We make inspection equipment and sell it through dealers to harbour, dam and fish-farm crews.
They ask for a small tethered underwater inspection vehicle with a camera, lights and a gripper, which one person can launch by hand.

1. We expect to sell 300 a year.
2. It works down to 100 m, in fresh water and in the sea.
3. It goes end-on through a round opening of 450 mm. Without the tether it is no longer than 700 mm, and it weighs no more than 10 kg in air.
4. It runs from our present surface console and tether. These bring 400 V DC at up to 1,100 W, one twisted data pair and a screen. The tether is 7.6 mm across and may be pulled with 350 N.
5. The pilot can go ahead, astern, sideways, up and down, and turn on the spot. In still water it makes 0.75 m/s ahead, tether drag left out.
6. It sends a 1080p picture. The pilot can look 40 degrees up and down without tilting the vehicle, with at least 2,500 lumens of light.
7. The gripper takes things up to 55 mm across. Shut on a thin line, it grips with at least 80 N at the tips. It keeps its grip when power fails, and carries a load that weighs 1 kg in water.
8. With the gripper empty, the vehicle floats level and rises by itself if power fails.
9. Dealers can reach the electronics, and change any thruster, lamp or the gripper, with hand tools.

---

**What has to balance**

Two needs pull against each other: 10 kg in air, and slightly lighter than water. I aim for 9 kg and about 0.1 kg of spare lift. At 100 m the water presses with 10 bar, so every dry space is round.

One large hull could give all the lift. The four floats I draw displace about 4.5 litres and weigh 1.2 kg, so they lift 3.3 kg. To replace them, a hull of the same length would grow from 110 to about 165 mm across. To keep the same margin against buckling its wall grows in step, which adds over 1 kg of tube and calls for still more volume. I keep a 110 mm hull and put foam floats high beside it, with steel ballast low at the back. I estimate the centre of gravity 29 mm under the centre of buoyancy. The most that can right the vehicle is then 9 kg × 9.81 × 0.029 m = 2.6 N m. That small figure governs much of what follows.

**Six thrusters, and no control of pitch**

Two level and two vertical thrusters cannot push sideways. Four level ones, toed 30 degrees, give ahead, sideways and turning, and two vertical ones give depth. Eight would also control pitch. But each takes 7 A at 24 V, and eight want 56 A where the 1,100 W feed yields about 42 A. They also need twelve ports round the rear cap instead of ten. On my 31.5 mm radius that brings the ports to 16.3 mm apart, and a 14 mm hexagon is 16.2 mm over its corners, so no socket would fit. I stay with six.

The price is pitch. At an estimated 30 N each, the level four push at most 4 × 30 × cos 30° = 104 N ahead, about 46 mm under the centre of mass. That is 4.8 N m against 2.6, and the vehicle would rear over. The autopilot therefore limits thrust to 24 N ahead or 36 N vertically, which holds the tilt to about 25 degrees. Sideways and turning keep full thrust, since the vertical pair, 225 mm apart, can hold the roll: 60 N × 0.046 m = 2.8 N m, against 30 N × 0.225 m = 6.8.

Each motor runs flooded, so there is no shaft seal to wear. A 5 mm shaft turns in two plastic sleeves, lubricated by water. The propeller asks about 0.32 N m at 3,300 rpm, or 111 W, and the motor is rated 0.35 N m. Forward thrust on the sleeve's flange is 30 N / 59 mm² = 0.5 MPa.

**The dry hull**

The tube is 6061-T6 with a 4 mm wall. A long tube of this section buckles at 2E/(1−ν²) × (4/106)³, about 8 MPa, and this short one later still, against 1 MPa applied. The 4 mm acrylic dome sees 1 × 42.5 / 8 = 5 MPa, against a strength near 70, and should buckle at about 0.37E × (4/40.5)² = 11 MPa. The lamps' 5 mm polycarbonate windows see 8 MPa of some 60, and the gripper's 36 mm barrel, with a 3 mm wall, is stiffer than the tube. The 7 mm rear cap is the hardest worked: 45 MPa as a plain disc, and about twice that at its holes, against a yield near 275. Two O-rings seal each flange in the tube.

A potted converter makes 24 V and sheds about 90 W. An aluminium shoe leads this to the tube through a soft pad. A wedge lock on an arch over the boards presses the pad with 350 N, and the pad then costs about 8 K. Six thrusters alone can draw the converter's whole 42 A, so the autopilot throttles them when the total, with lamps and gripper, passes 40 A.

The camera tilts ±45 degrees inside the dome on a 0.2 N m servo. Its few tens of grams, about 10 mm off the axis, need only about 0.003 N m.

**A gripper aimed by the vehicle**

A wrist would need another motor and a rotating seal. If it weighed 0.3 kg in water, 250 mm ahead, it would use 0.7 of my 2.6 N m. The pilot aims the gripper by moving the vehicle instead.

A gearmotor turns an M8 screw, and a bronze nut draws a 12 mm rod back 15 mm. A cross pin in the rod runs in slanted slots, which shut both jaws together. At 500 N on the rod, each jaw gets 500 / (2 cos 62°) = 533 N on a 30.5 mm lever. That is 16 N m, or 130 N at tips 125 mm out. I expect friction to leave 90 N.

With greased threads at a friction of 0.12, the screw needs 0.35 N m. The driver's ceiling gives 0.47. Dry, at 0.2, it would need 0.52 and fall short, so the screw is greased for life. The thrust bearing has a static rating of 2.6 kN. The controller cuts the motor off at a current set for each unit on a force gauge. The screw's lead angle is 3.2 degrees, so it locks itself when friction is above 0.05.

**What 300 a year allows**

Ducts come to 1,800 a year, float covers to 1,200 and propellers to 900 of each hand. These are injection moulded, in polycarbonate and ASA, and need draft and even walls. The dome is moulded too, with its gate on a flat at the rim's edge, away from the seal. For the metal parts 300 sets do not fill a casting tool, so frame plates are laser-cut and round parts turned. The camera's bracket and cradle are printed in PA12. The metal parts we make for the water are anodised aluminium or 316, and the steel ballast is coated so that it makes no cell with the frame.

Converter, speed controllers, computer, autopilot, servo, gearmotor and penetrators are bought.

**Cables, assembly and opening**

The tether's pull goes into a wire grip on an M5 screw in double shear: 350 N over two thread roots is 14 MPa. Bending over the 16 mm between the cheeks' middles adds about 220, against a yield of 450. The tether has 40 mm of slack before its penetrator. Thruster cables run through grommets, clips and ties, clear of the blades.

The frame goes together first, then gripper, thrusters and lamps. The electronics are wired while they stand open on the rear cradle. The tube slides on from the front, the wedge lock is tightened, and the dome closes it. Floats come last. To reach the boards, a dealer removes the vent's plug and two screws, takes off the front end, slackens the wedge lock and draws the tube forward. All cables stay in place.

**Check against the brief**

- Volume: the processes are chosen for 300 a year. Not costed; whether the moulds pay must be worked out before release.
- 100 m: the sums above leave margin; to be tested under pressure. Corrosion in the sea needs a salt-water test, since steel screws sit in bare aluminium threads with only grease between.
- Opening: met. The section is 337 × 197 mm, 390 mm over its diagonal.
- Length: met, 615 mm with the jaws open, the tether and the grip on it left out.
- Mass: 9.0 kg by estimate, to be weighed. No handle is drawn; launching by one person, held by the frame, is to be tried.
- Console and tether: met for 400 V and the 350 N pull; the data link is to be tested. The 1,100 W is not yet shown: 40 A × 24 V and about 90 W of loss make 1,050 W. That loss must be measured, and the 40 A limit lowered if the total is too high.
- Movement: all directions are there. At 0.75 m/s I expect 17 N of drag against the permitted 24 N; to be tested.
- Camera: the tilt is met with ±45 degrees. The camera gives 1080p; sending it depends on the data link, to be tested.
- Light: 3,000 lumens at the two LEDs; what leaves the windows is to be tested.
- Opening of the jaws: met, about 64 mm between the hooks.
- Grip: 90 N expected when shut, to be tested. Wide open it falls to about half.
- Grip without power: the screw should lock; to be tested with its grease.
- 1 kg load: missed as a level carry; lifting it nose down is to be tested. At the tips it makes 3.8 N m about the middle against 2.6, and the vehicle hangs about 50 degrees nose down. This is the main cost of six thrusters. Question to the buyer: may a full load travel nose down, or must it hang level? If level, a second vertical pair must be added before release, to control pitch, with a new frame and a rear cap that has room for twelve ports. The autopilot must then share the 40 A among eight thrusters, and mass, length and opening must be checked again.
- Level and rising: trimmed with ballast, plus four more strips in the sea; to be tested. The lift that the foam loses at 10 bar must be set against the 0.1 kg to spare. If power fails with a full load in the jaws, it sinks and must be pulled up by the tether.
- Service: met for the electronics. Changing a thruster, lamp or the gripper is slow, since no cable has a plug in the water: the hull must be opened or cores soldered, and for a level thruster its float comes off too. So that no dealer has to solder, the gripper and the two lamps, as a linked pair, are sold as spares with their cables and crimped contacts fitted; changing them means opening the hull. To be tested with dealers' tools.

The model does not have the second vertical pair: it has six thrusters and a rear cap with ten ports.

design.py (build123d, millimetres) builds the pieces and their assembly, and ends with product, the parts list, where each made piece names the folder of its shop programs. Part 1 of 4:

FILE: design.py
"""Tethered six-thruster inspection ROV with a dome camera, two lamps and a gripper. It looks toward -y."""

import math
from functools import cache
from itertools import combinations

from build123d import *


# Metric screws (ISO 261, ISO 273, ISO 4762, ISO 10642)
PITCH = {2: 0.4, 2.5: 0.45, 3: 0.5, 4: 0.7, 5: 0.8, 6: 1, 8: 1.25}
CLEAR = {2: 2.4, 2.5: 2.9, 3: 3.4, 4: 4.5, 5: 5.5}
HEAD = {2: 3.8, 2.5: 4.5, 3: 5.5, 4: 7, 5: 8.5}
KEY = {2: 1.5, 2.5: 2, 3: 2.5, 4: 3, 5: 4}
SINK = 2.24  # a countersunk head, in diameters
FINE, RELIEF, RELIEF_DEEP, RELIEF_OVER = 1, 2, 1.5, 0.2  # turned threads: pitch, relief width, and its diameter under or over the thread's

# Frame
SIDE_X, SIDE_T, SIDE_H = 161.5, 6, 99  # inner face, thickness, height under the deck
SIDE_TOP, SIDE_FOOT = 201, 207  # half length at the deck and on the floor
POST_Y, RAIL_LOW, RAIL_TOP = 192, 20, 87  # edges of the windows
BRACE_FOOT, BRACE_HEAD, BRACE_W = 100, 40, 18
TAB_W, TAB_TOP = 36, 140  # carries the vertical thruster
DECK_T, DECK_IN, DECK_OUT, DECK_END = 3, 62, 168.5, 202
DECK_Z = SIDE_H + DECK_T
BRIDGE_X, BRIDGE_Y, WELL_D = 52, 40, 96  # the deck's way round the vertical thruster
DECK_SCREW_Y = (-180, -120, -60, 60, 120, 180)
BAR, BAR_Y, BAR_Z = 12, 183, 8
BAR_HOLE_X = 22
BALLAST, BALLAST_COUNT, BALLAST_SCREW_L = (176, BAR, 3), 10, 40  # strips of 50 g behind the rear crossbar: level within 1 deg and 0.1 kg light in fresh water
TRIM_HOLES, TRIM_Z = 8, 10  # along each lower rail, for further strips: four in sea water
DRIVER_NOTCH_D = 10  # lets a driver reach the gripper's clamp screw
REST_W, REST_H, REST_EAR, REST_BACK = 54, 14, 5, 28
TIE_X, TIE_W, TIE_T, TIE_ROOM = (-80, 100), 3.6, 1, (8.6, 3)
SPAN_TIE_X, SPAN_ROOM = 31, 4.4  # holds the lamps' feed behind the front crossbar
MOTOR_TIE_Y, FEED_TIE_Y, BARREL_TIE_Y = 86, 96, (-55, -90)  # ties on the rear tie rods and on the actuator keep the cables out of the intakes
MOTOR_RUNS = ((50, 96.5), (57, 94))  # x and z of the front and the middle thruster's cable under the saddle
GROMMET_AT, GROMMET_D, GROMMET_RIM, GROMMET_LIP, GROMMET_T = (41, 79), 10, 14, 11.5, 1.5  # the front thruster's cable passes the front cradle
CLIP_BAND, CLIP_WIDE, CLIP_REACH, CLIP_AXIS = 1.5, 8, 9, 5  # P-clips for the thrusters' cables: band, width, and the cable's axis from screw and seat
DECK_CLIP, CRADLE_CLIP, CLIP_SLOPE = (57, 33), (59.5, 91.5), 11  # their screws: x and y under the deck; x and z on the rear cradle, where the cable rises
LAMP_RUN, GRIPPER_RUN, BARREL_RUN = (56, 115.2), (52.2, 117.3), -45  # x and z over the saddle's ear; degrees round the actuator

# Pressure hull
HULL_Z, HULL_D, HULL_BORE, TUBE_L = 142, 110, 102, 256
FACE_Y = -198  # face of the front flange, and the dome's centre
LAND_D, LAND_L = 103.4, 22
RIM_L, SPIGOT_L, SPIGOT_D, FLANGE_BORE, DOME_SEAT_T = 10, 20, 103.25, 84, 5
GROOVE_D, GROOVE_W, GROOVE_AT = 98.6, 3.7, (5.5, 11.5)  # for O-rings 98 x 3, behind the rim
CONTACT_D, CONTACT_W, CONTACT_AT, CONTACT_COIL = 100.2, 2.4, 16.5, 2  # a bare groove on their dry side, for the spring that earths tube and flange together
FACE_GROOVE = (87.6, 93.2, 1.5)  # for an O-ring 88 x 2: inside, outside, depth
BOLT_CIRCLE, LID_T = 103, 7
PRY_L, PRY_W, PRY_DEEP, PRY_R, PRY_ANGLES = 14, 6, 2, 56, (60, 120, 240, 300)  # opposite pairs lift a flange straight
HOLD_ANGLES = (240, 300)  # radial screws from the saddle into the flange
DOME_D, DOME_WALL, DOME_RIM, DOME_RIM_T, DOME_RING_BEVEL = 85, 4, 97, 4, 1.5
DOME_DRAFT, DOME_FLAT = 0.1, DOME_RIM / 2 - 0.7  # a flat on the rim's edge, under the ring, keeps the gate's scar off the seat
TUBE_Y = FACE_Y + RIM_L
BACK_Y = TUBE_Y + TUBE_L + RIM_L  # face of the rear flange
PORT_R, PORT_D, TETHER_PORT_D, PORT_PLAY, PORT_L, PORT_HEAD, PORT_NUT_H = 31.5, 10, 14, 0.2, 15, 17, 5
PORT_FLATS = {PORT_D: 14, TETHER_PORT_D: 21}  # of heads and nuts: a socket 20 across passes between the ports
PORT_ANGLES = {"lamps": 18, "gripper": 54, "vent": -18, "depth": -54, "front left": -162, "front right": 162,
               "rear left": -90, "rear right": 90, "middle left": -126, "middle right": 126}  # from the top
EARTH_AT, FLANGE_EARTH = (0, 17.5), (46.5, 20)  # on the rear cap; on the rear flange's spigot, radius and degrees over the left side
PLATE_T, SADDLE_R, EAR_R = 10, 63, 5
TIE_ROD_R, TIE_ROD_ANGLE, TIE_ROD_D, TIE_ROD_L = 60, 32, 8, 60
TIE_ROD_X = TIE_ROD_R * math.cos(math.radians(TIE_ROD_ANGLE))
TIE_ROD_DROP = TIE_ROD_R * math.sin(math.radians(TIE_ROD_ANGLE))
CRADLE_Y = (TUBE_Y + TIE_ROD_L, BACK_Y + TIE_ROD_L)  # front faces of the two cradles
CRADLE_W, CRADLE_LOW, CRADLE_REAR_LOW = 110, 55, 72
ARM_X, ARM_T, ARM_SCREW_X, HORN_X, HORN_TOP = 84, 12, (69, 79), 60, 117
CLEVIS_W, CLEVIS_Z, CLEVIS_GAP, CLEVIS_CHEEK, CLEVIS_BUSH = 52, 96, (32, 8), 8, (7, 5.3)  # in the rear cradle, for the eye of the tether's grip
GRIP_EYE, GRIP_WIRE, GRIP_SHANK, GRIP_MESH = 8, 3, 68, (9.6, 110)  # the tether's grip: bore of its eye, wire, eye to mesh, and the mesh

# Floats
FLOAT_X, FLOAT_Y = 114.5, 125.5  # middle of the slot pattern
FLOAT_W, FLOAT_H, FLOAT_OUT, FLOAT_IN = 102, 81, 75, 76.5  # FLOAT_IN: to the middle of the hollow end
FLOAT_HOLLOW, FLOAT_SHOULDER, FLOAT_EDGE, FLOAT_WALL = 100, 20, 12, 2
FLOAT_LEAN, FLOAT_END_LEAN = 4, 2  # degrees
VENT_L, VENT_W, VENT_PITCH, VENT_ROWS = 12, 2.5, 12, 99
BOSS_GRID, BOSS_D, BOSS_Z = (60, 88), 9.5, 59.5
FOAM_GAP = 0.4

# Thrusters, along z from the duct's intake lip; the foot is at +y
TOE, THRUSTER_X, THRUSTER_Y = 30, 96.5, 118
DUCT_R, DUCT_L, THROAT_R, THROAT_Z, LIP_R, LIP = 47, 44, 42.5, 16, 45.3, 1.1
EXIT_IN, EXIT_OUT = 43.6, 46.3
FOOT_H, FOOT_GRID, FOOT_Z, FOOT_D, FOOT_HOLE = 49, 19, 23, 8, 5.6  # four M3 on a 19 mm square
HUB_R, HUB_FRONT, HUB_BACK, HUB_IN, WEB_Z, PILOT_R, PILOT_L = 20, 3, 20, 15.6, 13.5, 17.1, 1.5
STRUT_FRONT, STRUT_T = 5, 4.2
STEM_D, STEM_L, STEM_ROOT, STATOR_Z = 11, 38, 12.6, 22  # bearing tube
SHAFT_D, SHAFT_FROM, SHAFT_TO = 5, -8, 49
SLEEVE_D, SLEEVE_L, SLEEVE_RIM, SLEEVE_RIM_T, SLEEVE_PRESS = 7, 6, 10, 1, 0.06
COLLAR_D, COLLAR_L, END_PLAY = 10, 6, 0.2  # DIN 705 A 5
COLLAR_Z = -SLEEVE_RIM_T - END_PLAY - COLLAR_L / 2
STATOR_D, STATOR_L, STACK_L, LEAD_R, LEAD_D = 27.4, 15, 10, 10.6, 7.2
LEAD_Z, NOTCH_W, NOTCH_H = -13.5, 8, 15  # the cable bends out through the nose cone and runs on at LEAD_Z
DRAIN_W, DRAIN_H = 7, 4.5  # in the tail cone's rim
CAN_D, CAN_BORE, CAN_Z, MAGNET_BORE = 35, 32.4, 22, 28.4
ROTOR_Z, ROTOR_STEP, ROTOR_BOSS = STEM_L + SLEEVE_RIM_T, 3, 10
PROP_R, PROP_PITCH, BLADE_ANGLE, BLADE_Z = 42, 55, 56, 30  # with its camber the pitch acts as 61, and asks 0.32 N m at 3300 rpm, 0.02 of it for the trailing edges
BLADE_ROWS = ((15, 8, 3.4), (20, 10.6, 3.1), (25, 13.2, 2.7), (30, 15.8, 2.3), (34, 17.2, 2.1), (37.5, 16.6, 1.9), (40.5, 14, 1.7), (43, 9.5, 1.6))  # from the axis; half width; thickness
BLADE_CAMBER, BLADE_EDGE = 0.2, 0.7  # the camber, in thicknesses; the land on the trailing edge
CUP_Z, CUP_IN, CUP_T, CUP_DRAFT = 22, 18.1, 2, 0.45
CUP_FLOOR = ROTOR_Z + 2 * ROTOR_STEP
NOSE_OGIVE, TAIL_OGIVE, CONE_WALL = (19.7, (17, 17), 24), (19.7, (17.5, 16.5), 20.5), 2  # base radius, control point, length
CONE_SCREW_R, NOSE_SCREW_ANGLE, CONE_WELL, CONE_FLOOR, CONE_GAP, NOSE_BOSS_R = 12, 30, 6.2, 2, 0.2, 3

# Lamps, along z from the body's front face backward
LAMP_X, LAMP_Y, LAMP_Z = 144, -224, 36
LAMP_L, LAMP_D, BEZEL_D, BAND_D, BAND_L, WINDOW_T = 40, 30, 35, 33, 7, 5
WINDOW_CIRCLE, LAMP_CIRCLE, LAMP_MOUNT = 30, 28.6, 25.5
SHOULDER_D, SHOULDER_HEAD, SHOULDER_THREAD, WINDOW_NOTCH = 3, (5, 2), 3.8, 3.2  # M2 shoulder screws, as long in the shoulder as the window is thick
LAMP_BORE, LAMP_FRONT_ROOM, LAMP_BACK_ROOM, LAMP_WIRE = 20, 8, 10, (-7, 3.5)
LAMP_GROOVE = (21.6, 24.8, 0.9)  # for an O-ring 22 x 1.2
LAMP_FOOT = (15, 18)
GLAND_D, GLAND_R, GLAND_L, GLAND_THREAD, GLAND_SEAT = 6, 7, 11, 5, 1
GLAND_FLATS, GLAND_NUT, GLAND_BORE = 10, 8, 3.2  # a socket 14.5 across clears the other port and the cap's screws
BOARD_T = 1.6

# Gripper actuator, along z from the nose's front face backward
GRIP_Z, NOSE_Y, STROKE = 42, -231, 15
BARREL_D, BARREL_BORE, BARREL_L = 36, 30, 175
BARREL_THREAD, THREAD_L, SEAL_D, SEAL_L, SEAL_ROOT, SEAL_W = 33, 8, 30.4, 9, 27.3, 2.7  # O-ring 27 x 2
YOKE_L, YOKE_W, YOKE_BLANK = 11, 22, 49
CARRIER_Z = YOKE_L + THREAD_L + SEAL_L
NOSE_L = CARRIER_Z + THREAD_L
BARREL_FLATS, FLATS_Z, FLATS_L = 34, 140, 12  # for the spanner that undoes the nose: across, from the barrel's front end, length
ROD_D, ROD_FROM, ROD_L, ROD_BORE, ROD_BORE_L = 12, -17, 77, 8.5, 19
ROD_TIP_D, ROD_TIP_L, ROD_TAPER_L = 11, 14, 2  # the pin's hole passes the seals without touching them
ROD_RUN, ROD_PASS = ROD_D - 0.05, ROD_D + 0.1
ROD_SEAL_AT, ROD_SEAL_ROOT, ROD_SEAL_W = (5, 11), 14.4, 2  # O-ring 11.6 x 1.5
BUSH_D, BUSH_L, BUSH_BARB, BUSH_GROOVE = 15, 10, 15.6, (0.5, 2.5)
BUFFER_D, BUFFER_BORE, BUFFER_T = 20, 13, 2  # a rubber washer on each face of the nut ends the stroke
NUT_D, NUT_L, NUT_SEAT, NUT_Z = BUFFER_D, 18, 7, NOSE_L + STROKE + BUFFER_T
LEAD_SCREW_D, LEAD, SCREW_FROM, SCREW_THREAD_L, SCREW_NECK = 8, PITCH[8], 44, 27, 6.3  # M8, self-locking; its thread runs right through the nut
BEARING_Z, BEARING_D, BEARING_W, CLIP_GROOVE, CLIP_T, CLIP_W = 76, 22, 11, 6, 0.7, 0.75  # double-row angular contact bearing 30/8, clip DIN 6799 6
COUPLING_D, COUPLING_L, GRUB_Z = 12, 12, 96.5
CARRIER_D, CARRIER_THREAD, CARRIER_ROOM, CARRIER_WEB, CARRIER_WEB_T, CARRIER_BACK, ACCESS_D = 29.5, 22, 21, 15, 3, 23, 4.5
HOOK_D, HOOK_Z = 4, 66  # a hole in the carrier for a hook spanner DIN 1810 B
MOUNT_Z, MOUNT_T, MOUNT_D, MOUNT_PLAY = 100, 6, 25, 0.05
MOUNT_GROOVE, MOUNT_GRUBS = (23.4, 3.2), (30, 150)  # root and width; the two set screws in it, in degrees
MOTOR_Z = MOUNT_Z + MOUNT_T
MOTOR_D, GEARBOX_L, MOTOR_L, MOTOR_SHAFT, MOTOR_BOSS, MOTOR_HOLES, MOTOR_TABS = 25, 21, 31, 4, 7, 17, 17  # 25GA-370 face
DRIVER_D, DRIVER_Z = 28, MOTOR_Z + GEARBOX_L + MOTOR_L + 2
END_CAP_T, END_CAP_ROOM = GLAND_THREAD, 20
SLACK_R, SLACK_Z, SLACK_PITCH, SLACK_CORNERS = 11, -12, 5, 8  # the cores' spare length, coiled in the cap: its corners from the axis and from the gland, four to a turn
SPANNER_D, SPANNER_DEEP, SPANNER_R = 3, 2.5, 13  # holes for a pin spanner
CLAMP_R, CLAMP_SCREW_R, CLAMP_SLIT, CLAMP_LUG, CLAMP_DROP = 25, 21.5, 2, (22, 28), 23

# Gripper head, in the vehicle's x and y
JAW_T, JAW_INNER, JAW_OUTER, JAW_PLAY = 6, 7, 15, 0.25  # the plates' inner faces from the axis
HEAD_Z = JAW_OUTER + JAW_T + JAW_PLAY
HEAD_T, HEAD_SCREW = 6, (6, -226)
PIVOT_X, PIVOT_Y, PIVOT_D, PIVOT_END, PIVOT_PLAIN = 25.5, -261, 9, 10, 4
PIN_Y, PIN_D, PIN_NECK, SLOT_W, SLOT_ANGLE = -240, 8, 6, 8.2, 62
OVERRUN = 1.2  # all slots go so far past each end of the stroke
PIN_L, PIN_RUN, PIVOT_RUN = 2 * (HEAD_Z + HEAD_T + JAW_PLAY), PIN_D - 0.05, PIVOT_D - 0.06
PIN_SHOULDER, NECK_RUN = JAW_OUTER + JAW_T, PIN_NECK - 0.05
HEAD_EDGE = ((9, -220, 8), (31.5, -255, 10), (31.5, -268, 8), (25, -281, 8), (12, -281, 8), (5, -269.5, 7))
JAW_EDGE = ((-33, -254, 6), (-31, -280, 60), (-26.5, -325, 200), (-23.5, -364, 30), (-8, -383, 30), (10.5, -389, 4), (10.5, -379, 4), (1, -373))
TOOTH_PITCH, TOOTH_H, TEETH, LEVER_R = 3, 2.2, 30, 9
JAW_SCREWS, JAW_HOLE_D, SPACER_D = ((-9.5, -292), (-9.5, -348)), 3.2, 7
PIVOT_SLEEVE_D = 12
PIVOT_NUT, PIVOT_NUT_SLOT, PIVOT_NUT_TURN = (8, 3.5), (1.4, 1.2), 60  # slotted round nut DIN 546 M4

# Electronics tray, from the hull's axis
DISC_D, DISC_T, DISC_BORE, STANDOFF_R = 101.5, 6, 72, 45.5
DISC_Y = (TUBE_Y + SPIGOT_L + 1, BACK_Y - RIM_L - SPIGOT_L - DISC_T)  # front faces
TRAY_W, TRAY_T, TRAY_TOP, TRAY_NOTCH = 96, 4, -7, (74, 24)
TRAY_SLOT, TRAY_WINDOW, TRAY_EARTH = (54, 14, -81), (26, 44), (42.5, 33)
EARTH_NOTCH, EARTH_NOTCH_Z = (11, 22), 10
TRAY_TAB_X, TRAY_TAB_W = 43, 6
SPACER_H, STACK_H = 6, 12
BOARD_Z = TRAY_TOP + SPACER_H
POWER, POWER_Y, POWER_HOLES = (72, 92), -24, (64, 84)
ESC, ESC_Y, ESC_X = (5, 30, 17), 29, (-5, 5, -25, 25, -15, 15)  # in the order of the thrusters
ESC_PINS, ESC_PIN_D = (-4, 4), 2  # plus and minus, along y
POSTS, POST_D, POST_SOCKET, POST_HOLE = ((-7, 4), (7, 4)), 3.6, (6, 6), 6.1  # the converter's pins, plus and minus, and their sockets in the board
MOTOR_PLUG, SUPPLY_PLUG, PLUG_L, PLUG_IN, PLUG_KEY, PLUG_PRESS, SOCKET_WALL = (5, 12), (12, 7), 12, 6, 1.5, 0.04, 1
PLUGS = {"computer": (-21, -41), "modem": (21, -41), "pwm": (-17, -9), "lamps": (4, -9), "gripper": (16, -9)}
COMPUTER, COMPUTER_Y, COMPUTER_HOLES = (56, 65), -120.5, (49, 58)  # Raspberry Pi HAT pattern
MODEM, MODEM_Y, MODEM_HOLES = (44, 52), -126, (37, 45)
BRICK, BRICK_Y, BRICK_HOLES = (56, 90, 13), -23, (40, 80)
BRICK_Z = TRAY_TOP - TRAY_T - BRICK[2]
SHOE_W, SHOE_TOP, SHOE_WEB, SHOE_SOLE, SHOE_R, PAD_T = 50, 7, 10, 4, 49.8, 1.5  # the wedge lock squeezes the pad by 0.3: 350 N, 75 kPa
LOCK, LOCK_SEAT, LOCK_THREAD = (6.4, 48), 2, 3  # a card guide's wedge lock: width and height, and length; its notch; its tapped hole
LOCK_Z = round(math.sqrt(HULL_BORE ** 2 - LOCK[0] ** 2) / 2 - LOCK[0], 1)
ARCH_LEG, ARCH_KNEE, ARCH_CROWN, ARCH_UNDER = (37, 45), (11, 14), 12.5, 35  # inside and outside; half its top; its height inside

# Camera, from the tilt axis
CAMERA, CAMERA_HOLES, CAMERA_Y, LENS_D, LENS_L, RIBBON_CORES = 32, 28, -8, 14, 14, 15
CRADLE_X, CRADLE_ARM, CRADLE_BACK, CRADLE_HUB = 18.3, 4.8, -4, 12
SERVO_X, SERVO, SERVO_NOSE, SERVO_EAR_X, SERVO_HOLES = 19.5, (16.5, 23, 9), 6, 25.5, (-8.5, 19.5)
SPLINE_D, SPLINE_X, HORN, TILT_PIN_D, TILT = 5, 15.3, (8.8, 3.5), 4, 45
BRACKET_T, BRACKET_LEFT, BRACKET_H, BRACKET_SCREWS = 4, -24, 16, ((-10.5, 13), (10.5, 13), (0, -13))
RIBBON_Z, LOOM_AT, PROBE_LOOM_AT = 25, (20, 22), (-27, -22)
PROBE, PROBE_AT = (8, 12, 6), (0, -44.5)  # a leak probe at each end, 0.5 above the tube's floor

# Cables
TETHER_D, MOTOR_CABLE_D, LAMP_CABLE_D = 7.6, 6.5, 4
WASHER_T, TOOTHED_T, LUG_T = 0.5, 0.4, 0.5  # M3: plain washer, toothed washer, ring terminal

UP, DOWN = (Align.CENTER, Align.CENTER, Align.MIN), (Align.CENTER, Align.CENTER, Align.MAX)
CUT = Mode.SUBTRACT
SIDES = (-1, 1)


def at(point, way=(0, 0, 1), x=None):
    """A place whose z points along way."""
    return Location(Plane(origin=point, x_dir=x, z_dir=way))


def polar(radius, angle):
    return radius * math.cos(math.radians(angle)), radius * math.sin(math.radians(angle))


def grid(size, y=0):
    return [(i * size[0] / 2, y + k * size[1] / 2) for k in SIDES for i in SIDES]


def mirrored(corners):
    """The corners of a right half, and those of the left half after them."""
    return [*corners, *[(-c[0], *c[1:]) for c in reversed(corners)]]


def outline(*corners):
    """A sketch through corners (x, y) or (x, y, fillet radius)."""
    with BuildSketch() as sketch:
        Polygon(*[c[:2] for c in corners], align=None)
        for x, y, radius in (c for c in corners if len(c) > 2):
            fillet(sketch.vertices().sort_by_distance((x, y, 0))[0], radius)
    return sketch.sketch


def half_section(*corners):
    """A sketch to revolve about z, through corners (diameter, z) or (diameter, z, chamfer)."""
    with BuildSketch(Plane.XZ) as sketch:
        Polygon(*[(c[0] / 2, c[1]) for c in corners], align=None)
        for d, z, size in (c for c in corners if len(c) > 2):
            chamfer(sketch.vertices().sort_by_distance((d / 2, z, 0))[0], size)
    return sketch.sketch


def groove(d, root, start, width):
    """The four corners of a groove in a half section."""
    return (d, start), (root, start), (root, start + width), (d, start + width)


def ring(outside, inside, z0, z1, mode=Mode.ADD):
    revolve(half_section((inside, z0), (outside, z0), (outside, z1), (inside, z1)), Axis.Z, mode=mode)


def drilled(places, d, depth):
    with Locations(*places):
        Cylinder(d / 2, depth, align=DOWN, mode=CUT)


def tapped(places, d, depth):
    """Blind threads, with the tap drill three pitches deeper."""
    with Locations(*places):
        Cylinder(d / 2, depth, align=DOWN, mode=CUT)
        Cylinder((d - PITCH[d]) / 2, depth + 3 * PITCH[d], align=DOWN, mode=CUT)


def countersunk(places, d, depth):
    with Locations(*places):
        Cylinder(CLEAR[d] / 2, depth, align=DOWN, mode=CUT)
        Cone(0, SINK * d / 2, SINK * d / 2, align=DOWN, mode=CUT)


def hexagon(flats, z0, z1, mode=Mode.ADD):
    with BuildSketch(Plane.XY.offset(z0)) as sketch:
        RegularPolygon(flats / 2, 6, major_radius=False)
    extrude(sketch.sketch, z1 - z0, mode=mode)


def block(x0, x1, y0, y1, z0, z1, mode=Mode.ADD):
    with Locations(((x0 + x1) / 2, (y0 + y1) / 2, (z0 + z1) / 2)):
        Box(abs(x1 - x0), abs(y1 - y0), abs(z1 - z0), mode=mode)


# ---------------------------------------------------------------- frame

LIFT_X = SIDE_X - FOOT_H
THRUSTER_Z = SIDE_H - FOOT_H
# Front left, front right, rear left, rear right, middle left, middle right
THRUSTERS = [at((s * THRUSTER_X, e * THRUSTER_Y, THRUSTER_Z), (s * polar(1, TOE)[1], -e * polar(1, TOE)[0], 0), (e * polar(1, TOE)[0], s * polar(1, TOE)[1], 0))
             for e in SIDES for s in SIDES] + [at((s * LIFT_X, 0, SIDE_H), (0, 0, 1), (0, -s, 0)) for s in SIDES]
FOOT_HOLES = [at((x, FOOT_H, z), (0, 1, 0)) for x, z in grid((FOOT_GRID, FOOT_GRID), FOOT_Z)]

SIDE_SINKS = {3: grid((FOOT_GRID, FOOT_GRID), SIDE_H + FOOT_Z), 4: [(s * (LAMP_Y + LAMP_MOUNT), LAMP_Z) for s in SIDES], 5: [(s * BAR_Y, BAR_Z) for s in SIDES]}
SIDE_TAPS = [at((y, SIDE_H, SIDE_T / 2), (0, 1, 0)) for y in DECK_SCREW_Y]
SHORT_THREAD, LONG_THREAD = 8, 12
TRIM_TAPS = [(BAR_HOLE_X * (2 * k + 1 - TRIM_HOLES), TRIM_Z, SIDE_T) for k in range(TRIM_HOLES)]
DRIVER_NOTCHES = [(s * (CRADLE_Y[0] - PLATE_T / 2), RAIL_LOW, SIDE_T) for s in SIDES]


@cache
def make_side_frame():
    with BuildPart() as part:
        extrude(outline(*mirrored([(SIDE_FOOT, 0, 8), (SIDE_TOP, SIDE_H), (TAB_W / 2, SIDE_H), (TAB_W / 2, TAB_TOP, 6)])), SIDE_T)
        for s in SIDES:
            extrude(outline((s * POST_Y, RAIL_LOW, 8), (s * POST_Y, RAIL_TOP, 8), (s * BRACE_HEAD, RAIL_TOP, 5), (s * BRACE_FOOT, RAIL_LOW, 12)), SIDE_T, mode=CUT)
        extrude(outline(*mirrored([(BRACE_FOOT - BRACE_W, RAIL_LOW, 5), (BRACE_HEAD - BRACE_W, RAIL_TOP, 12)])), SIDE_T, mode=CUT)
        for d, places in SIDE_SINKS.items():
            countersunk([(x, y, SIDE_T) for x, y in places], d, SIDE_T)
        tapped(SIDE_TAPS, 3, SHORT_THREAD)
        drilled(DRIVER_NOTCHES, DRIVER_NOTCH_D, SIDE_T)
        drilled(TRIM_TAPS, 4, SIDE_T)
    return part.part


DECK_FOOT_HOLES = [tuple((thruster * hole).position)[:2] for thruster in THRUSTERS[1:4:2] for hole in FOOT_HOLES]
DECK_SINKS = [*[(SIDE_X + SIDE_T / 2, y) for y in DECK_SCREW_Y], *DECK_FOOT_HOLES,
              *[(x, e * (y + PLATE_T / 2)) for x in ARM_SCREW_X for y in CRADLE_Y for e in SIDES]]
DECK_FLOAT_HOLES = [(FLOAT_X + s * BOSS_GRID[0] / 2, e * (FLOAT_Y - s * BOSS_GRID[1] / 2)) for e in SIDES for s in SIDES]
DECK_TAPS = [(DECK_CLIP[0], e * DECK_CLIP[1], DECK_T) for e in SIDES]


@cache
def make_deck():
    """One piece serves both sides: it has the holes for cradle and cable clip at both ends."""
    edge = [(DECK_OUT, DECK_END, 3), (DECK_IN, DECK_END, 20), (DECK_IN, BRIDGE_Y + 15, 10), (BRIDGE_X, BRIDGE_Y, 10)]
    with BuildPart() as part:
        extrude(outline(*edge, *[(x, -y, r) for x, y, r in reversed(edge)]), DECK_T)
        drilled([(LIFT_X, 0, DECK_T)], WELL_D, DECK_T)
        block(LIFT_X, DECK_OUT, -TAB_W / 2 - 0.5, TAB_W / 2 + 0.5, 0, DECK_T, CUT)
        countersunk([(x, y, DECK_T) for x, y in DECK_SINKS], 3, DECK_T)
        drilled([(x, y, DECK_T) for x, y in DECK_FLOAT_HOLES], CLEAR[4], DECK_T)
        drilled(DECK_TAPS, 3, DECK_T)
    return part.part


BAR_ENDS = [at((s * SIDE_X, 0, 0), (s, 0, 0)) for s in SIDES]
BAR_HOLES = [at((s * BAR_HOLE_X, 0, BAR / 2)) for s in SIDES]


@cache
def make_crossbar():
    with BuildPart() as part:
        Box(2 * SIDE_X, BAR, BAR)
        tapped(BAR_ENDS, 5, LONG_THREAD)
        drilled(BAR_HOLES, 4, BAR)
    return part.part


CRADLE_TAPS = [at((s * x, SIDE_H, PLATE_T / 2), (0, 1, 0)) for s in SIDES for x in ARM_SCREW_X]
CRADLE_ROD_HOLES = [(s * TIE_ROD_X, HULL_Z - TIE_ROD_DROP, PLATE_T) for s in SIDES]
CLAMP_HOLES = [polar(CLAMP_SCREW_R, angle) for angle in (0, 90)]
GROMMET_HOLES = [(s * GROMMET_AT[0], GROMMET_AT[1], PLATE_T) for s in SIDES]
CRADLE_CLIP_TAPS = [(s * CRADLE_CLIP[0], CRADLE_CLIP[1], PLATE_T) for s in SIDES]
CLEVIS_TOP = CLEVIS_Z + CLEVIS_GAP[1] / 2 + CLEVIS_CHEEK
CLEVIS_PIN, CLEVIS_DEEP = [at((0, CLEVIS_TOP, PLATE_T / 2), (0, 1, 0))], CLEVIS_CHEEK + CLEVIS_GAP[1] + LONG_THREAD


def cradle_outline(low):
    with BuildSketch() as sketch:
        add(outline(*mirrored([(CRADLE_W / 2, low, 3), (CRADLE_W / 2, SIDE_H - ARM_T, 9), (ARM_X, SIDE_H - ARM_T, 3), (ARM_X, SIDE_H),
                               (HORN_X, SIDE_H), (HORN_X, HORN_TOP, 4)])))
        with Locations((0, HULL_Z)):
            Circle(HULL_D / 2, mode=CUT)
    return sketch.sketch


@cache
def make_front_cradle():
    """Hangs from the decks; the tube lies in it, and the gripper passes through its eye."""
    with BuildPart() as part:
        with BuildSketch():
            add(cradle_outline(CRADLE_LOW))
            with Locations((0, GRIP_Z)):
                Circle(CLAMP_R)
                Circle(BARREL_D / 2 + 0.25, mode=CUT)
        extrude(amount=PLATE_T)
        drilled(CRADLE_ROD_HOLES, CLEAR[3], PLATE_T)
        drilled([(x, GRIP_Z + y, PLATE_T) for x, y in CLAMP_HOLES], 3, PLATE_T)
        drilled(GROMMET_HOLES, GROMMET_D, PLATE_T)
        tapped(CRADLE_TAPS, 3, SHORT_THREAD)
    return part.part


@cache
def make_rear_cradle():
    """Carries the rear tie rods. A screw through its window takes the tether's pull in double shear"""
    with BuildPart() as part:
        with BuildSketch():
            add(cradle_outline(CRADLE_REAR_LOW))
            add(outline(*mirrored([(CLEVIS_W / 2, CRADLE_REAR_LOW), (CLEVIS_W / 2, CLEVIS_TOP, 8)])))
            with Locations((0, CLEVIS_Z)):
                RectangleRounded(*CLEVIS_GAP, 3, mode=CUT)
        extrude(amount=PLATE_T)
        drilled(CRADLE_ROD_HOLES, CLEAR[3], PLATE_T)
        tapped(CRADLE_TAPS, 3, SHORT_THREAD)
        drilled(CRADLE_CLIP_TAPS, 3, PLATE_T)
        tapped(CLEVIS_PIN, 5, CLEVIS_DEEP)
        drilled(CLEVIS_PIN, CLEAR[5], CLEVIS_CHEEK)
    return part.part


def radial(radius, z):
    return [at((*polar(radius, angle), z), (*polar(1, angle), 0)) for angle in HOLD_ANGLES]


SADDLE_EARS = [(s * TIE_ROD_X, -TIE_ROD_DROP) for s in SIDES]
SADDLE_SINKS = radial(SADDLE_R, PLATE_T / 2)


@cache
def make_saddle():
    """Screwed under a flange: the two saddles and their tie rods keep the flanges in the tube."""
    with BuildPart() as part:
        with BuildSketch():
            Circle(SADDLE_R)
            add(outline((0, 0), *mirrored([(2 * TIE_ROD_X, -2 * TIE_ROD_DROP), (2 * TIE_ROD_X, -HULL_D)])), mode=Mode.INTERSECT)
            with Locations(*SADDLE_EARS):
                Circle(EAR_R - 0.2)
            Circle(HULL_D / 2, mode=CUT)
        extrude(amount=PLATE_T)
        drilled([(x, y, PLATE_T) for x, y in SADDLE_EARS], CLEAR[3], PLATE_T)
        countersunk(SADDLE_SINKS, 3, PLATE_T)
    return part.part


@cache
def make_tie_rod():
    with BuildPart() as part:
        revolve(half_section((0, 0), (TIE_ROD_D, 0, 0.3), (TIE_ROD_D, TIE_ROD_L, 0.3), (0, TIE_ROD_L)), Axis.Z)
        tapped([at((0, 0, 0), (0, 0, -1)), at((0, 0, TIE_ROD_L))], 3, SHORT_THREAD)
    return part.part


REST_HOLES = [at((s * BAR_HOLE_X, REST_EAR, BAR / 2), (0, 1, 0)) for s in SIDES]


@cache
def make_gripper_rest():
    """On the front crossbar, under the actuator"""
    with BuildPart() as part:
        with BuildSketch():
            add(outline(*mirrored([(REST_W / 2, 0), (REST_W / 2, REST_EAR), (REST_BACK / 2 + 2, REST_EAR, 1.5), (REST_BACK / 2, REST_H)])))
            with Locations((0, GRIP_Z - BAR_Z - BAR / 2)):
                Circle(BARREL_D / 2, mode=CUT)
        extrude(amount=BAR)
        drilled(REST_HOLES, CLEAR[4], REST_EAR)
    return part.part


BALLAST_HOLES = [(s * BAR_HOLE_X, 0, BALLAST[2]) for s in SIDES]


@cache
def make_ballast():
    """A trim strip, coated so that it makes no cell with the frame"""
    with BuildPart() as part:
        Box(*BALLAST, align=UP)
        drilled(BALLAST_HOLES, CLEAR[4], BALLAST[2])
    return part.part


# ---------------------------------------------------------------- floats

def float_body(inset):
    """The float's shape, so far inside the cover's skin. Its hollow end, at +y, faces the vertical thruster."""
    half, high, end, hollow = FLOAT_W / 2 - inset, FLOAT_H - inset, inset - FLOAT_OUT, FLOAT_HOLLOW + inset
    lean, end_lean = (math.tan(math.radians(angle)) for angle in (FLOAT_LEAN, FLOAT_END_LEAN))
    with BuildPart() as part:
        with BuildSketch(Plane.XZ.offset(FLOAT_OUT + 1)):
            add(outline(*mirrored([(half, 0), (half - high * lean, high, FLOAT_SHOULDER - inset)])))
        extrude(amount=-FLOAT_OUT - FLOAT_IN - FLOAT_HOLLOW / 2)
        split(bisect_by=Plane((0, end, 0), z_dir=(0, 1, -end_lean)))
        with Locations((0, FLOAT_IN + FLOAT_HOLLOW)):
            Cone(hollow, hollow + FLOAT_H * end_lean, FLOAT_H, align=UP, mode=CUT)
        ends = [f for f in part.faces() if abs(f.normal_at().Y) > 0.5]
        fillet([e for f in ends for e in f.edges() if e.center().Z > 1], FLOAT_EDGE - inset)
    return part.part


BOSSES = [(x, y, BOSS_Z) for x, y in grid(BOSS_GRID)]
INSERT_L = {3: 4, 4: 8}


@cache
def make_float_cover():
    """One moulding serves all four places: two of its four bosses take an insert."""
    with BuildPart() as bosses:
        with Locations(*BOSSES):
            Cone(BOSS_D / 2, BOSS_D / 2 + 0.3, FLOAT_H - BOSS_Z, align=UP)
        add(float_body(FLOAT_WALL / 2), mode=Mode.INTERSECT)
    with BuildPart() as part:
        add(float_body(0))
        add(float_body(FLOAT_WALL), mode=CUT)
        add(bosses.part)
        with Locations(*BOSSES):
            Cylinder(2.5, INSERT_L[4], align=UP, mode=CUT)
            Cone(2.5, 2.2, FLOAT_H - BOSS_Z - 2 * FLOAT_WALL, align=UP, mode=CUT)
        with BuildSketch(Plane.XY.offset(FLOAT_H)):
            with GridLocations(VENT_PITCH, VENT_ROWS, 3, 2):
                SlotOverall(VENT_L, VENT_W, rotation=90)
        extrude(amount=-2 * FLOAT_WALL, mode=CUT)
    return part.part


@cache
def make_foam_core():
    """Rigid polyurethane of 200 kg/m3"""
    with BuildPart() as part:
        add(float_body(FLOAT_WALL + FOAM_GAP))
        with Locations(*BOSSES):
            Cone(BOSS_D / 2 + 0.5, BOSS_D / 2 + 1, FLOAT_H - BOSS_Z, align=UP, mode=CUT)
            Cone(4, 3, BOSS_Z, align=DOWN, mode=CUT)
    return part.part


# ---------------------------------------------------------------- pressure hull

BOLTS = [polar(BOLT_CIRCLE / 2, 30 + 60 * k) for k in range(6)]
STANDOFFS = [polar(STANDOFF_R, 45 + 90 * k) for k in range(4)]
FLANGE_STUD = polar(*FLANGE_EARTH)
FLANGE_RADIALS = radial(HULL_D / 2, -RIM_L / 2)
FLANGE_THREAD, FLANGE_END, DOME_SEAT_D = 7, -RIM_L - SPIGOT_L, DOME_D - 2 * DOME_WALL
SPIGOT_GROOVES = [*[(GROOVE_D, GROOVE_W, z) for z in GROOVE_AT], (CONTACT_D, CONTACT_W, CONTACT_AT)]
PORTS = {name: polar(PORT_R, 90 - angle) for name, angle in PORT_ANGLES.items()}  # the vehicle's x, and z from the hull's axis


@cache
def make_tube():
    end = [(LAND_D, LAND_L), (LAND_D, 2.5), (LAND_D + 1.8, 0), (HULL_D, 0, 0.4)]  # 20 deg lead-in for the O-rings
    with BuildPart() as part:
        revolve(half_section((HULL_BORE, LAND_L + 1), *end, *[(c[0], TUBE_L - c[1], *c[2:]) for c in reversed(end)], (HULL_BORE, TUBE_L - LAND_L - 1)), Axis.Z)
    return part.part


def pry_slots():
    with BuildSketch() as sketch:
        with Locations(*[Rot(0, 0, angle) * Pos(PRY_R, 0) for angle in PRY_ANGLES]):
            SlotOverall(PRY_L, PRY_W, rotation=90)
    return sketch.sketch


def flange(*mouth):
    """Its sealing face is at z = 0, and the spigot points to -z. mouth: the bore's corners at that face."""
    grooves = [corner for root, width, z in reversed(SPIGOT_GROOVES) for corner in groove(SPIGOT_D, root, -RIM_L - z - width / 2, width)]
    revolve(half_section(*mouth, (FLANGE_BORE, FLANGE_END, 0.4), (SPIGOT_D, FLANGE_END, 1), *grooves, (SPIGOT_D, -RIM_L), (HULL_D, -RIM_L, 0.4), (HULL_D, 0, 0.4)), Axis.Z)
    ring(FACE_GROOVE[1], FACE_GROOVE[0], -FACE_GROOVE[2], 0, CUT)
    extrude(Pos(0, 0, -RIM_L) * pry_slots(), PRY_DEEP, mode=CUT)
    tapped([(x, y, 0) for x, y in BOLTS] + FLANGE_RADIALS, 3, FLANGE_THREAD)


@cache
def make_front_flange():
    """Its inner lip carries the dome's whole wall."""
    with BuildPart() as part:
        flange((DOME_SEAT_D, 0, 0.3), (DOME_SEAT_D, -DOME_SEAT_T, 0.4), (FLANGE_BORE, -DOME_SEAT_T))
    return part.part


@cache
def make_rear_flange():
    """Open for the ports' nuts; the tray's standoffs and an earth lug screw into its spigot."""
    with BuildPart() as part:
        flange((FLANGE_BORE, 0, 0.4))
        tapped([at((x, y, FLANGE_END), (0, 0, -1)) for x, y in (*STANDOFFS, FLANGE_STUD)], 3, FLANGE_THREAD)
    return part.part


@cache
def make_dome():
    with BuildPart() as part:
        with BuildSketch(Plane.XZ) as section:
            Circle(DOME_D / 2)
            Rectangle(DOME_D, DOME_D, align=Align.MIN, mode=Mode.INTERSECT)
            Polygon((0, 0), (DOME_RIM / 2, 0), (DOME_RIM / 2 - DOME_DRAFT, DOME_RIM_T), (0, DOME_RIM_T), align=None)
            Circle(DOME_D / 2 - DOME_WALL, mode=CUT)
            fillet(section.vertices().sort_by_distance((DOME_D / 2, DOME_RIM_T, 0))[0], DOME_WALL / 4)
        revolve(axis=Axis.Z)
        with BuildSketch(Plane.XZ):
            Polygon((DOME_FLAT, 0), (DOME_RIM / 2, 0), (DOME_RIM / 2, DOME_RIM_T), (DOME_FLAT - DOME_DRAFT, DOME_RIM_T), align=None)
        extrude(amount=DOME_RIM / 2, both=True, mode=CUT)
    return part.part


@cache
def make_dome_ring():
    with BuildPart() as part:
        revolve(half_section((DOME_RIM + 0.4, 0, 0.3), (HULL_D, 0, 0.4), (HULL_D, LID_T, 0.6), (DOME_D + 1, LID_T, DOME_RING_BEVEL), (DOME_D + 1, DOME_RIM_T, 0.5), (DOME_RIM + 0.4, DOME_RIM_T)), Axis.Z)
        drilled([(x, y, LID_T) for x, y in BOLTS], CLEAR[3], LID_T)
    return part.part


EARTH_THREAD = 4


def cap_section():
    return half_section((0, 0), (HULL_D, 0, 0.6), (HULL_D, LID_T, 0.4), (0, LID_T))


@cache
def make_rear_cap():
    """z = 0 is the wet side, z = LID_T lies on the flange"""
    with BuildPart() as part:
        revolve(cap_section(), Axis.Z)
        drilled([(x, y, LID_T) for x, y in BOLTS], CLEAR[3], LID_T)
        drilled([(x, y, LID_T) for x, y in PORTS.values()], PORT_D + PORT_PLAY, LID_T)
        drilled([(0, 0, LID_T)], TETHER_PORT_D + PORT_PLAY, LID_T)
        tapped([(*EARTH_AT, LID_T)], 3, EARTH_THREAD)
    return part.part


# ---------------------------------------------------------------- thruster

NOSE_SCREWS = [polar(CONE_SCREW_R, NOSE_SCREW_ANGLE + angle) for angle in (0, 180)]
TAIL_SCREWS = [polar(CONE_SCREW_R, angle) for angle in (0, 180)]
# Water enters by the nose cone and the hub's web, cools the stator, passes rotor base and propeller, and is flung out of the tail cone.
FLUSH_HOLES, FLUSH_D = [polar(LEAD_R, angle) for angle in (90, 270)], 6


@cache
def make_duct():
    """Duct, four struts, hub and bearing tube in one moulding, parted at the throat. The tube is reamed through for both sleeves."""
    with BuildPart() as part:
        with BuildSketch(Plane.XZ):
            with BuildLine():
                ThreePointArc((LIP_R - LIP, LIP), (LIP_R, 0), (LIP_R + LIP, LIP))
                Polyline((LIP_R + LIP, LIP), (DUCT_R, THROAT_Z), (EXIT_OUT, DUCT_L - LIP))
                SagittaArc((EXIT_OUT, DUCT_L - LIP), (EXIT_IN, DUCT_L - LIP), -LIP)
                Line((EXIT_IN, DUCT_L - LIP), (THROAT_R, THROAT_Z))
                SagittaArc((THROAT_R, THROAT_Z), (LIP_R - LIP, LIP), -0.3)
            make_face()
        revolve(axis=Axis.Z)
        pilot_z = HUB_FRONT - PILOT_L
        revolve(half_section((2 * HUB_IN, pilot_z), (2 * PILOT_R, pilot_z, 0.3), (2 * PILOT_R, HUB_FRONT), (2 * HUB_R - 0.6, HUB_FRONT), (2 * HUB_R, THROAT_Z),
                             (2 * HUB_R - 0.2, HUB_BACK), (2 * CUP_IN, HUB_BACK), (2 * CUP_IN - 0.2, THROAT_Z), (STEM_ROOT + 0.2, THROAT_Z), (STEM_ROOT, STATOR_Z),
                             (STEM_D - 0.12, STATOR_Z), (STEM_D - 0.42, STEM_L), (SLEEVE_D, STEM_L), (SLEEVE_D, 0), (STEM_D, 0), (STEM_D + 0.4, WEB_Z),
                             (2 * HUB_IN - 0.4, WEB_Z)), Axis.Z)
        strut = outline((-STRUT_T / 3, STRUT_FRONT, 1.2), (STRUT_T / 3, STRUT_FRONT, 1.2), (STRUT_T / 2, THROAT_Z), (0.6, HUB_BACK), (-0.6, HUB_BACK), (-STRUT_T / 2, THROAT_Z))
        for k in range(4):
            extrude(Rot(0, 0, 45 + 90 * k) * Plane.YZ.offset(HUB_R - 1).location * strut, LIP_R - HUB_R + 0.5)
        boss = [(CONE_SCREW_R - NOSE_BOSS_R, NOSE_BOSS_R, NOSE_BOSS_R - 0.1), (CONE_SCREW_R + 1, NOSE_BOSS_R, 2.5), (HUB_IN + 0.4, 1.2)]
        with BuildSketch(Plane.XY.offset(pilot_z)):
            with PolarLocations(0, 2, NOSE_SCREW_ANGLE):
                add(outline(*boss, *[(c[0], -c[1], *c[2:]) for c in reversed(boss)]))
        extrude(amount=WEB_Z - pilot_z, taper=-1)
        with Locations(*[(x, y, pilot_z) for x, y in NOSE_SCREWS]):
            Cone(1.2, 1.1, WEB_Z - pilot_z, align=UP, mode=CUT)
        drilled([(0, s * LEAD_R, THROAT_Z) for s in SIDES], LEAD_D + 0.4, THROAT_Z - WEB_Z)
        with Locations(*FOOT_HOLES):
            Cone(FOOT_D / 2 + 0.2, FOOT_D / 2, FOOT_H - THROAT_R - 1, align=DOWN)
        drilled(FOOT_HOLES, 4, FOOT_HOLE)
    return part.part


def ogive(curve, inset):
    base, (x, z), length = curve
    with BuildSketch(Plane.XZ) as sketch:
        with BuildLine():
            flank = Bezier((base - inset, CONE_GAP), (x - 0.85 * inset, z - 0.85 * inset), (0, length - inset))
            Polyline(flank @ 1, (0, CONE_GAP), flank @ 0)
        make_face()
    return sketch.sketch


def cone_shell(curve):
    """A shell with two screw wells, which stand on the pilot of hub or propeller; its rim stays clear."""
    with BuildPart() as wells:
        with BuildSketch(Plane.XY.offset(PILOT_L)):
            with PolarLocations(CONE_SCREW_R + CONE_WELL, 2):
                SlotCenterToCenter(2 * CONE_WELL, CONE_WELL + 2.6)
        extrude(amount=curve[2], taper=-1)
        revolve(ogive(curve, CONE_WALL / 2), Axis.Z, mode=Mode.INTERSECT)
    with BuildPart() as part:
        revolve(ogive(curve, 0), Axis.Z)
        revolve(ogive(curve, CONE_WALL), Axis.Z, mode=CUT)
        add(wells.part)
        with Locations(*[(x, y, PILOT_L + CONE_FLOOR) for x, y in TAIL_SCREWS]):
            Cone(CONE_WELL / 2, CONE_WELL / 2 + 0.4, curve[2], align=UP, mode=CUT)
            Cylinder(1.6, CONE_FLOOR, align=DOWN, mode=CUT)
    return part.part


def rim_notch(width, height):
    """Through a cone's wall at +y."""
    with BuildPart() as part:
        with BuildSketch(Plane.XZ.offset(2 - LEAD_R)):
            add(outline(*mirrored([(width / 2 + 0.3, 0), (width / 2, height, width / 2 - 0.5)])))
        extrude(amount=-HUB_R)
    return part.part


def drains():
    return [Rot(0, 0, angle) * rim_notch(DRAIN_W, DRAIN_H) for angle in (0, 180)]


@cache
def make_tail_cone():
    with BuildPart() as part:
        add(cone_shell(TAIL_OGIVE))
        add(drains(), mode=CUT)
    return part.part


@cache
def make_nose_cone():
    """The motor cable leaves through the notch at +y."""
    with BuildPart() as part:
        add(cone_shell(NOSE_OGIVE), rotation=(0, 0, -NOSE_SCREW_ANGLE))
        add(rim_notch(NOTCH_W, NOTCH_H), mode=CUT)
    return part.part


BLADE_TWIST = 110  # degrees of the helicoid
FOIL = (0.2969, -0.126, -0.3516, 0.2843, -0.1036)  # the thickness form of NACA's four-digit sections

def helicoid(section, hand):
    """A section, screwed along the propeller's pitch through the blade's place."""
    rise = PROP_PITCH * BLADE_TWIST / 360
    start = Pos(0, 0, BLADE_Z - rise / 2) * Rot(0, 0, -hand * BLADE_TWIST / 2) * section.face()
    return Solid.extrude_linear_with_rotation(start, (0, 0, BLADE_Z - rise / 2), (0, 0, rise), hand * BLADE_TWIST)


def sector(angle, inside, outside):
    with BuildSketch() as sketch:
        Circle(outside)
        Circle(inside, mode=CUT)
        Polygon((0, 0), polar(2 * outside, -angle / 2), polar(2 * outside, angle / 2), align=None, mode=Mode.INTERSECT)
    return sketch.sketch


def under_blade(hand):
    """The room between a blade's chords and the rim of the cup."""
    with BuildPart() as room:
        extrude(Pos(0, 0, CUP_Z) * sector(BLADE_ANGLE + 4, CUP_IN + 0.5, PROP_R + 3), DUCT_L)
        add(helicoid(Rot(0, 0, hand * BLADE_TWIST / 2) * sector(BLADE_TWIST, CUP_IN - 1, PROP_R + 5), hand), mode=Mode.INTERSECT)
    return room.part


def foil(x, half, thickness, hand):
    """A blade's section at x. Its chord lies on the helicoid, its round nose is toward the intake, and so is its camber."""
    def point(along):
        c = along ** 2
        y = hand * half * (2 * c - 1)
        skin = 5 * (thickness - 0.3 * BLADE_EDGE) * sum(k * c ** power for k, power in zip(FOIL, (0.5, 1, 2, 3, 4))) + c * BLADE_EDGE / 2
        chord = BLADE_Z + hand * PROP_PITCH * math.atan2(y, x) / math.tau
        return y, chord - 4 * BLADE_CAMBER * thickness * c * (1 - c) + math.copysign(skin, along)
    points = [point(k / 5) for k in range(-5, 6)]
    with BuildSketch(Plane.YZ.offset(x)) as sketch:
        make_face([Edge.make_spline(points, parameters=list(range(len(points)))), Edge.make_line(points[-1], points[0])])
    return sketch.sketch


def propeller(hand):
    """Under each blade the cup's draft is reversed, since the other half of the mould forms it."""
    root, top, tip = CUP_IN + 0.9, CUP_FLOOR + CUP_T, HUB_R - CUP_DRAFT / 2
    with BuildPart() as blade:
        loft([foil(*row, hand) for row in BLADE_ROWS])
        extrude(sector(2 * BLADE_ANGLE, root, PROP_R), DUCT_L, mode=Mode.INTERSECT)
    with BuildPart() as relief:
        add(under_blade(hand))
        with Locations((0, 0, CUP_Z)):
            Cone(root + 0.4, tip + CUP_DRAFT / 2, top - CUP_Z, align=UP, mode=CUT)
    with BuildPart() as part:
        revolve(half_section((2 * CUP_IN, CUP_Z), (2 * (tip + CUP_DRAFT), CUP_Z), (2 * tip, top), (2 * PILOT_R, top), (2 * PILOT_R, top + PILOT_L, 0.3),
                             (ROTOR_BOSS + 0.2, top + PILOT_L), (ROTOR_BOSS + 0.2, CUP_FLOOR), (2 * (CUP_IN - CUP_DRAFT), CUP_FLOOR)), Axis.Z)
        with PolarLocations(0, 3):
            add(relief.part, mode=CUT)
            add(blade.part)
        drilled([(x, y, top + PILOT_L) for x, y in TAIL_SCREWS], 3.2, CUP_T + PILOT_L)
        drilled([(x, y, top + PILOT_L) for x, y in FLUSH_HOLES], FLUSH_D, CUP_T + PILOT_L)
    return part.part


@cache
def make_right_propeller():
    return propeller(1)


@cache
def make_left_propeller():
    return propeller(-1)


@cache
def make_rotor_base():
    """Carries the magnet ring, the shaft and the propeller"""
    spigot = CAN_BORE - 0.06
    with BuildPart() as part:
        revolve(half_section((SHAFT_D, ROTOR_Z), (spigot, ROTOR_Z, 0.4), (spigot, ROTOR_Z + ROTOR_STEP), (CAN_D, ROTOR_Z + ROTOR_STEP), (CAN_D, CUP_FLOOR, 0.4),
                             (ROTOR_BOSS, CUP_FLOOR), (ROTOR_BOSS, SHAFT_TO, 0.4), (SHAFT_D, SHAFT_TO)), Axis.Z)
        drilled([(x, y, CUP_FLOOR) for x, y in TAIL_SCREWS], 3, 2 * ROTOR_STEP)
        drilled([(x, y, CUP_FLOOR) for x, y in FLUSH_HOLES], FLUSH_D, 2 * ROTOR_STEP)
    return part.part


SHAFT_RUN, SHAFT_KNURL = SHAFT_D - 0.05, SHAFT_D + 0.08


@cache
def make_thruster_shaft():
    """Runs in the sleeves; its knurled end is pressed into the rotor base"""
    with BuildPart() as part:
        revolve(half_section((0, SHAFT_FROM), (SHAFT_RUN, SHAFT_FROM, 0.4), (SHAFT_RUN, ROTOR_Z), (SHAFT_KNURL, ROTOR_Z), (SHAFT_KNURL, SHAFT_TO, 0.4), (0, SHAFT_TO)), Axis.Z)
    return part.part


# ---------------------------------------------------------------- lamp

WINDOW_SCREWS, LAMP_SCREWS = ([polar(circle / 2, 90 * k) for k in range(4)] for circle in (WINDOW_CIRCLE, LAMP_CIRCLE))
LAMP_TAP = [at((LAMP_D / 2, 0, LAMP_MOUNT), (1, 0, 0))]
GLANDS = [polar(GLAND_R, angle) for angle in (45, 225)]
LAMP_THREAD, LAMP_TAP_L = 4.5, 9


@cache
def make_lamp_body():
    """The wall between its two rooms cools the LED and takes the mounting screw."""
    with BuildPart() as part:
        revolve(half_section((0, LAMP_FRONT_ROOM), (LAMP_BORE, LAMP_FRONT_ROOM), (LAMP_BORE, 0), (BEZEL_D, 0, 0.4), (BEZEL_D, BAND_L), (LAMP_D, BAND_L),
                             (LAMP_D, LAMP_L - BAND_L), (BAND_D, LAMP_L - BAND_L), (BAND_D, LAMP_L, 0.4), (LAMP_BORE, LAMP_L),
                             (LAMP_BORE, LAMP_L - LAMP_BACK_ROOM), (0, LAMP_L - LAMP_BACK_ROOM)), Axis.Z)
        for z in (0, LAMP_L - LAMP_GROOVE[2]):
            ring(LAMP_GROOVE[1], LAMP_GROOVE[0], z, z + LAMP_GROOVE[2], CUT)
        tapped([at((x, y, 0), (0, 0, -1)) for x, y in WINDOW_SCREWS] + [(x, y, LAMP_L) for x, y in LAMP_SCREWS], 2, LAMP_THREAD)
        tapped(LAMP_TAP, 4, LAMP_TAP_L)
        drilled([(LAMP_WIRE[0], 0, LAMP_L)], LAMP_WIRE[1], LAMP_L)
    return part.part


def window_notches():
    with BuildSketch() as sketch:
        with PolarLocations(WINDOW_CIRCLE / 2 + WINDOW_NOTCH, 4):
            SlotCenterToCenter(2 * WINDOW_NOTCH, WINDOW_NOTCH)
    return sketch.sketch


@cache
def make_lamp_window():
    """The screws' shoulders seat on the body, so their heads bear only the O-ring's push, 3 MPa. Open notches let it grow with heat."""
    with BuildPart() as part:
        Cylinder(BEZEL_D / 2, WINDOW_T, align=UP)
        extrude(window_notches(), WINDOW_T, mode=CUT)
    return part.part


@cache
def make_lamp_cap():
    with BuildPart() as part:
        revolve(half_section((0, 0), (BAND_D, 0, 0.4), (BAND_D, WINDOW_T, 0.4), (0, WINDOW_T)), Axis.Z)
        drilled([(x, y, WINDOW_T) for x, y in LAMP_SCREWS], CLEAR[2], WINDOW_T)
        drilled([(x, y, WINDOW_T) for x, y in GLANDS], GLAND_D, WINDOW_T)
    return part.part


REFLECTOR_PLAY, REFLECTOR_EYE, REFLECTOR_FOOT, REFLECTOR_RIM = 0.2, 9, 10.4, 2
REFLECTOR_L = LAMP_FRONT_ROOM - BOARD_T - REFLECTOR_PLAY


@cache
def make_reflector():
    """It stands on a narrow foot, which leaves room for the LED's wires, and stays clear of the window."""
    with BuildPart() as part:
        revolve(half_section((LAMP_BORE - 1.5, 0), (LAMP_BORE - 0.1, 0), (LAMP_BORE - 0.1, REFLECTOR_RIM), (REFLECTOR_FOOT, REFLECTOR_L), (REFLECTOR_EYE, REFLECTOR_L),
                             (REFLECTOR_EYE, REFLECTOR_L - 0.6)), Axis.Z)
    return part.part


LAMP_STANDS_OFF = SIDE_X - LAMP_X
LAMP_FOOT_HOLE = [at((LAMP_STANDS_OFF, 0, 0), (1, 0, 0))]


@cache
def make_lamp_foot():
    """Between side frame and lamp; slacken its screw to aim the lamp."""
    with BuildPart() as part:
        block(LAMP_D / 4, LAMP_STANDS_OFF, -LAMP_FOOT[1] / 2, LAMP_FOOT[1] / 2, -LAMP_FOOT[0] / 2, LAMP_FOOT[0] / 2)
        Cylinder(LAMP_D / 2, LAMP_FOOT[0], mode=CUT)
        drilled(LAMP_FOOT_HOLE, CLEAR[4], LAMP_STANDS_OFF)
    return part.part


# ---------------------------------------------------------------- gripper

def barrel_plug(z):
    """Half-section corners of what screws into the barrel, from its shoulder at z: relief, M33 x 1, O-ring spigot."""
    spigot = SEAL_D - 0.1
    return [(BARREL_THREAD - RELIEF_DEEP, z), (BARREL_THREAD - RELIEF_DEEP, z + RELIEF), (BARREL_THREAD, z + RELIEF), (BARREL_THREAD, z + THREAD_L, 0.7), (spigot, z + THREAD_L),
            *groove(spigot, SEAL_ROOT, z + SEAL_AT - SEAL_W / 2, SEAL_W), (spigot, z + THREAD_L + SEAL_L, 0.6)]


SEAL_AT = THREAD_L + 5.5
YOKE_TAPS = [at((s * HEAD_SCREW[0], e * HEAD_Z, HEAD_SCREW[1] - NOSE_Y), (0, e, 0)) for e in SIDES for s in SIDES]


def nose_section():
    seals = [corner for z in ROD_SEAL_AT for corner in groove(ROD_PASS, ROD_SEAL_ROOT, z - ROD_SEAL_W / 2, ROD_SEAL_W)]
    barb = groove(BUSH_D, BUSH_BARB + 0.1, NOSE_L - BUSH_L + BUSH_GROOVE[0], BUSH_GROOVE[1] - BUSH_GROOVE[0])
    return half_section((ROD_PASS, 0), (YOKE_BLANK, 0), (YOKE_BLANK, YOKE_L), *barrel_plug(YOKE_L), (CARRIER_THREAD - RELIEF_DEEP, CARRIER_Z),
                        (CARRIER_THREAD - RELIEF_DEEP, CARRIER_Z + RELIEF), (CARRIER_THREAD, CARRIER_Z + RELIEF), (CARRIER_THREAD, NOSE_L, 0.7), (BUSH_D, NOSE_L, 0.4),
                        *reversed(barb), (BUSH_D, NOSE_L - BUSH_L), (ROD_PASS, NOSE_L - BUSH_L, 0.5), *reversed(seals))


def yoke_outline():
    with BuildSketch() as sketch:
        Circle(BARREL_D / 2)
        RectangleRounded(YOKE_W, 2 * HEAD_Z, 2)
        fillet([v for v in sketch.vertices() if abs(math.hypot(v.X, v.Y) - BARREL_D / 2) < 0.1 and abs(v.Y) > 1], 5)
    return sketch.sketch


@cache
def make_actuator_nose():
    """Seals and guides the rod, and carries the head plates."""
    with BuildPart() as part:
        revolve(nose_section(), Axis.Z)
        extrude(yoke_outline(), NOSE_L, mode=Mode.INTERSECT)
        tapped(YOKE_TAPS, 3, SHORT_THREAD)
    return part.part


BARREL_LAND = THREAD_L + SEAL_L + 1


@cache
def make_actuator_barrel():
    end = [(BARREL_BORE, BARREL_LAND + 0.5), (SEAL_D, BARREL_LAND), (SEAL_D, THREAD_L + 3), (BARREL_THREAD - FINE, THREAD_L + 1), (BARREL_THREAD + RELIEF_OVER, THREAD_L + 1),
           (BARREL_THREAD + RELIEF_OVER, THREAD_L + 1 - RELIEF), (BARREL_THREAD, THREAD_L + 1 - RELIEF), (BARREL_THREAD, 0), (BARREL_D, 0, 0.3)]
    with BuildPart() as part:
        revolve(half_section(*end, *[(c[0], BARREL_L - c[1], *c[2:]) for c in reversed(end)]), Axis.Z)
        for s in SIDES:
            block(s * BARREL_FLATS / 2, s * BARREL_D, -BARREL_D / 2, BARREL_D / 2, FLATS_Z, FLATS_Z + FLATS_L, CUT)
    return part.part


CAP_SPANNER = [at((s * SPANNER_R, 0, 0), (0, 0, -1)) for s in SIDES]
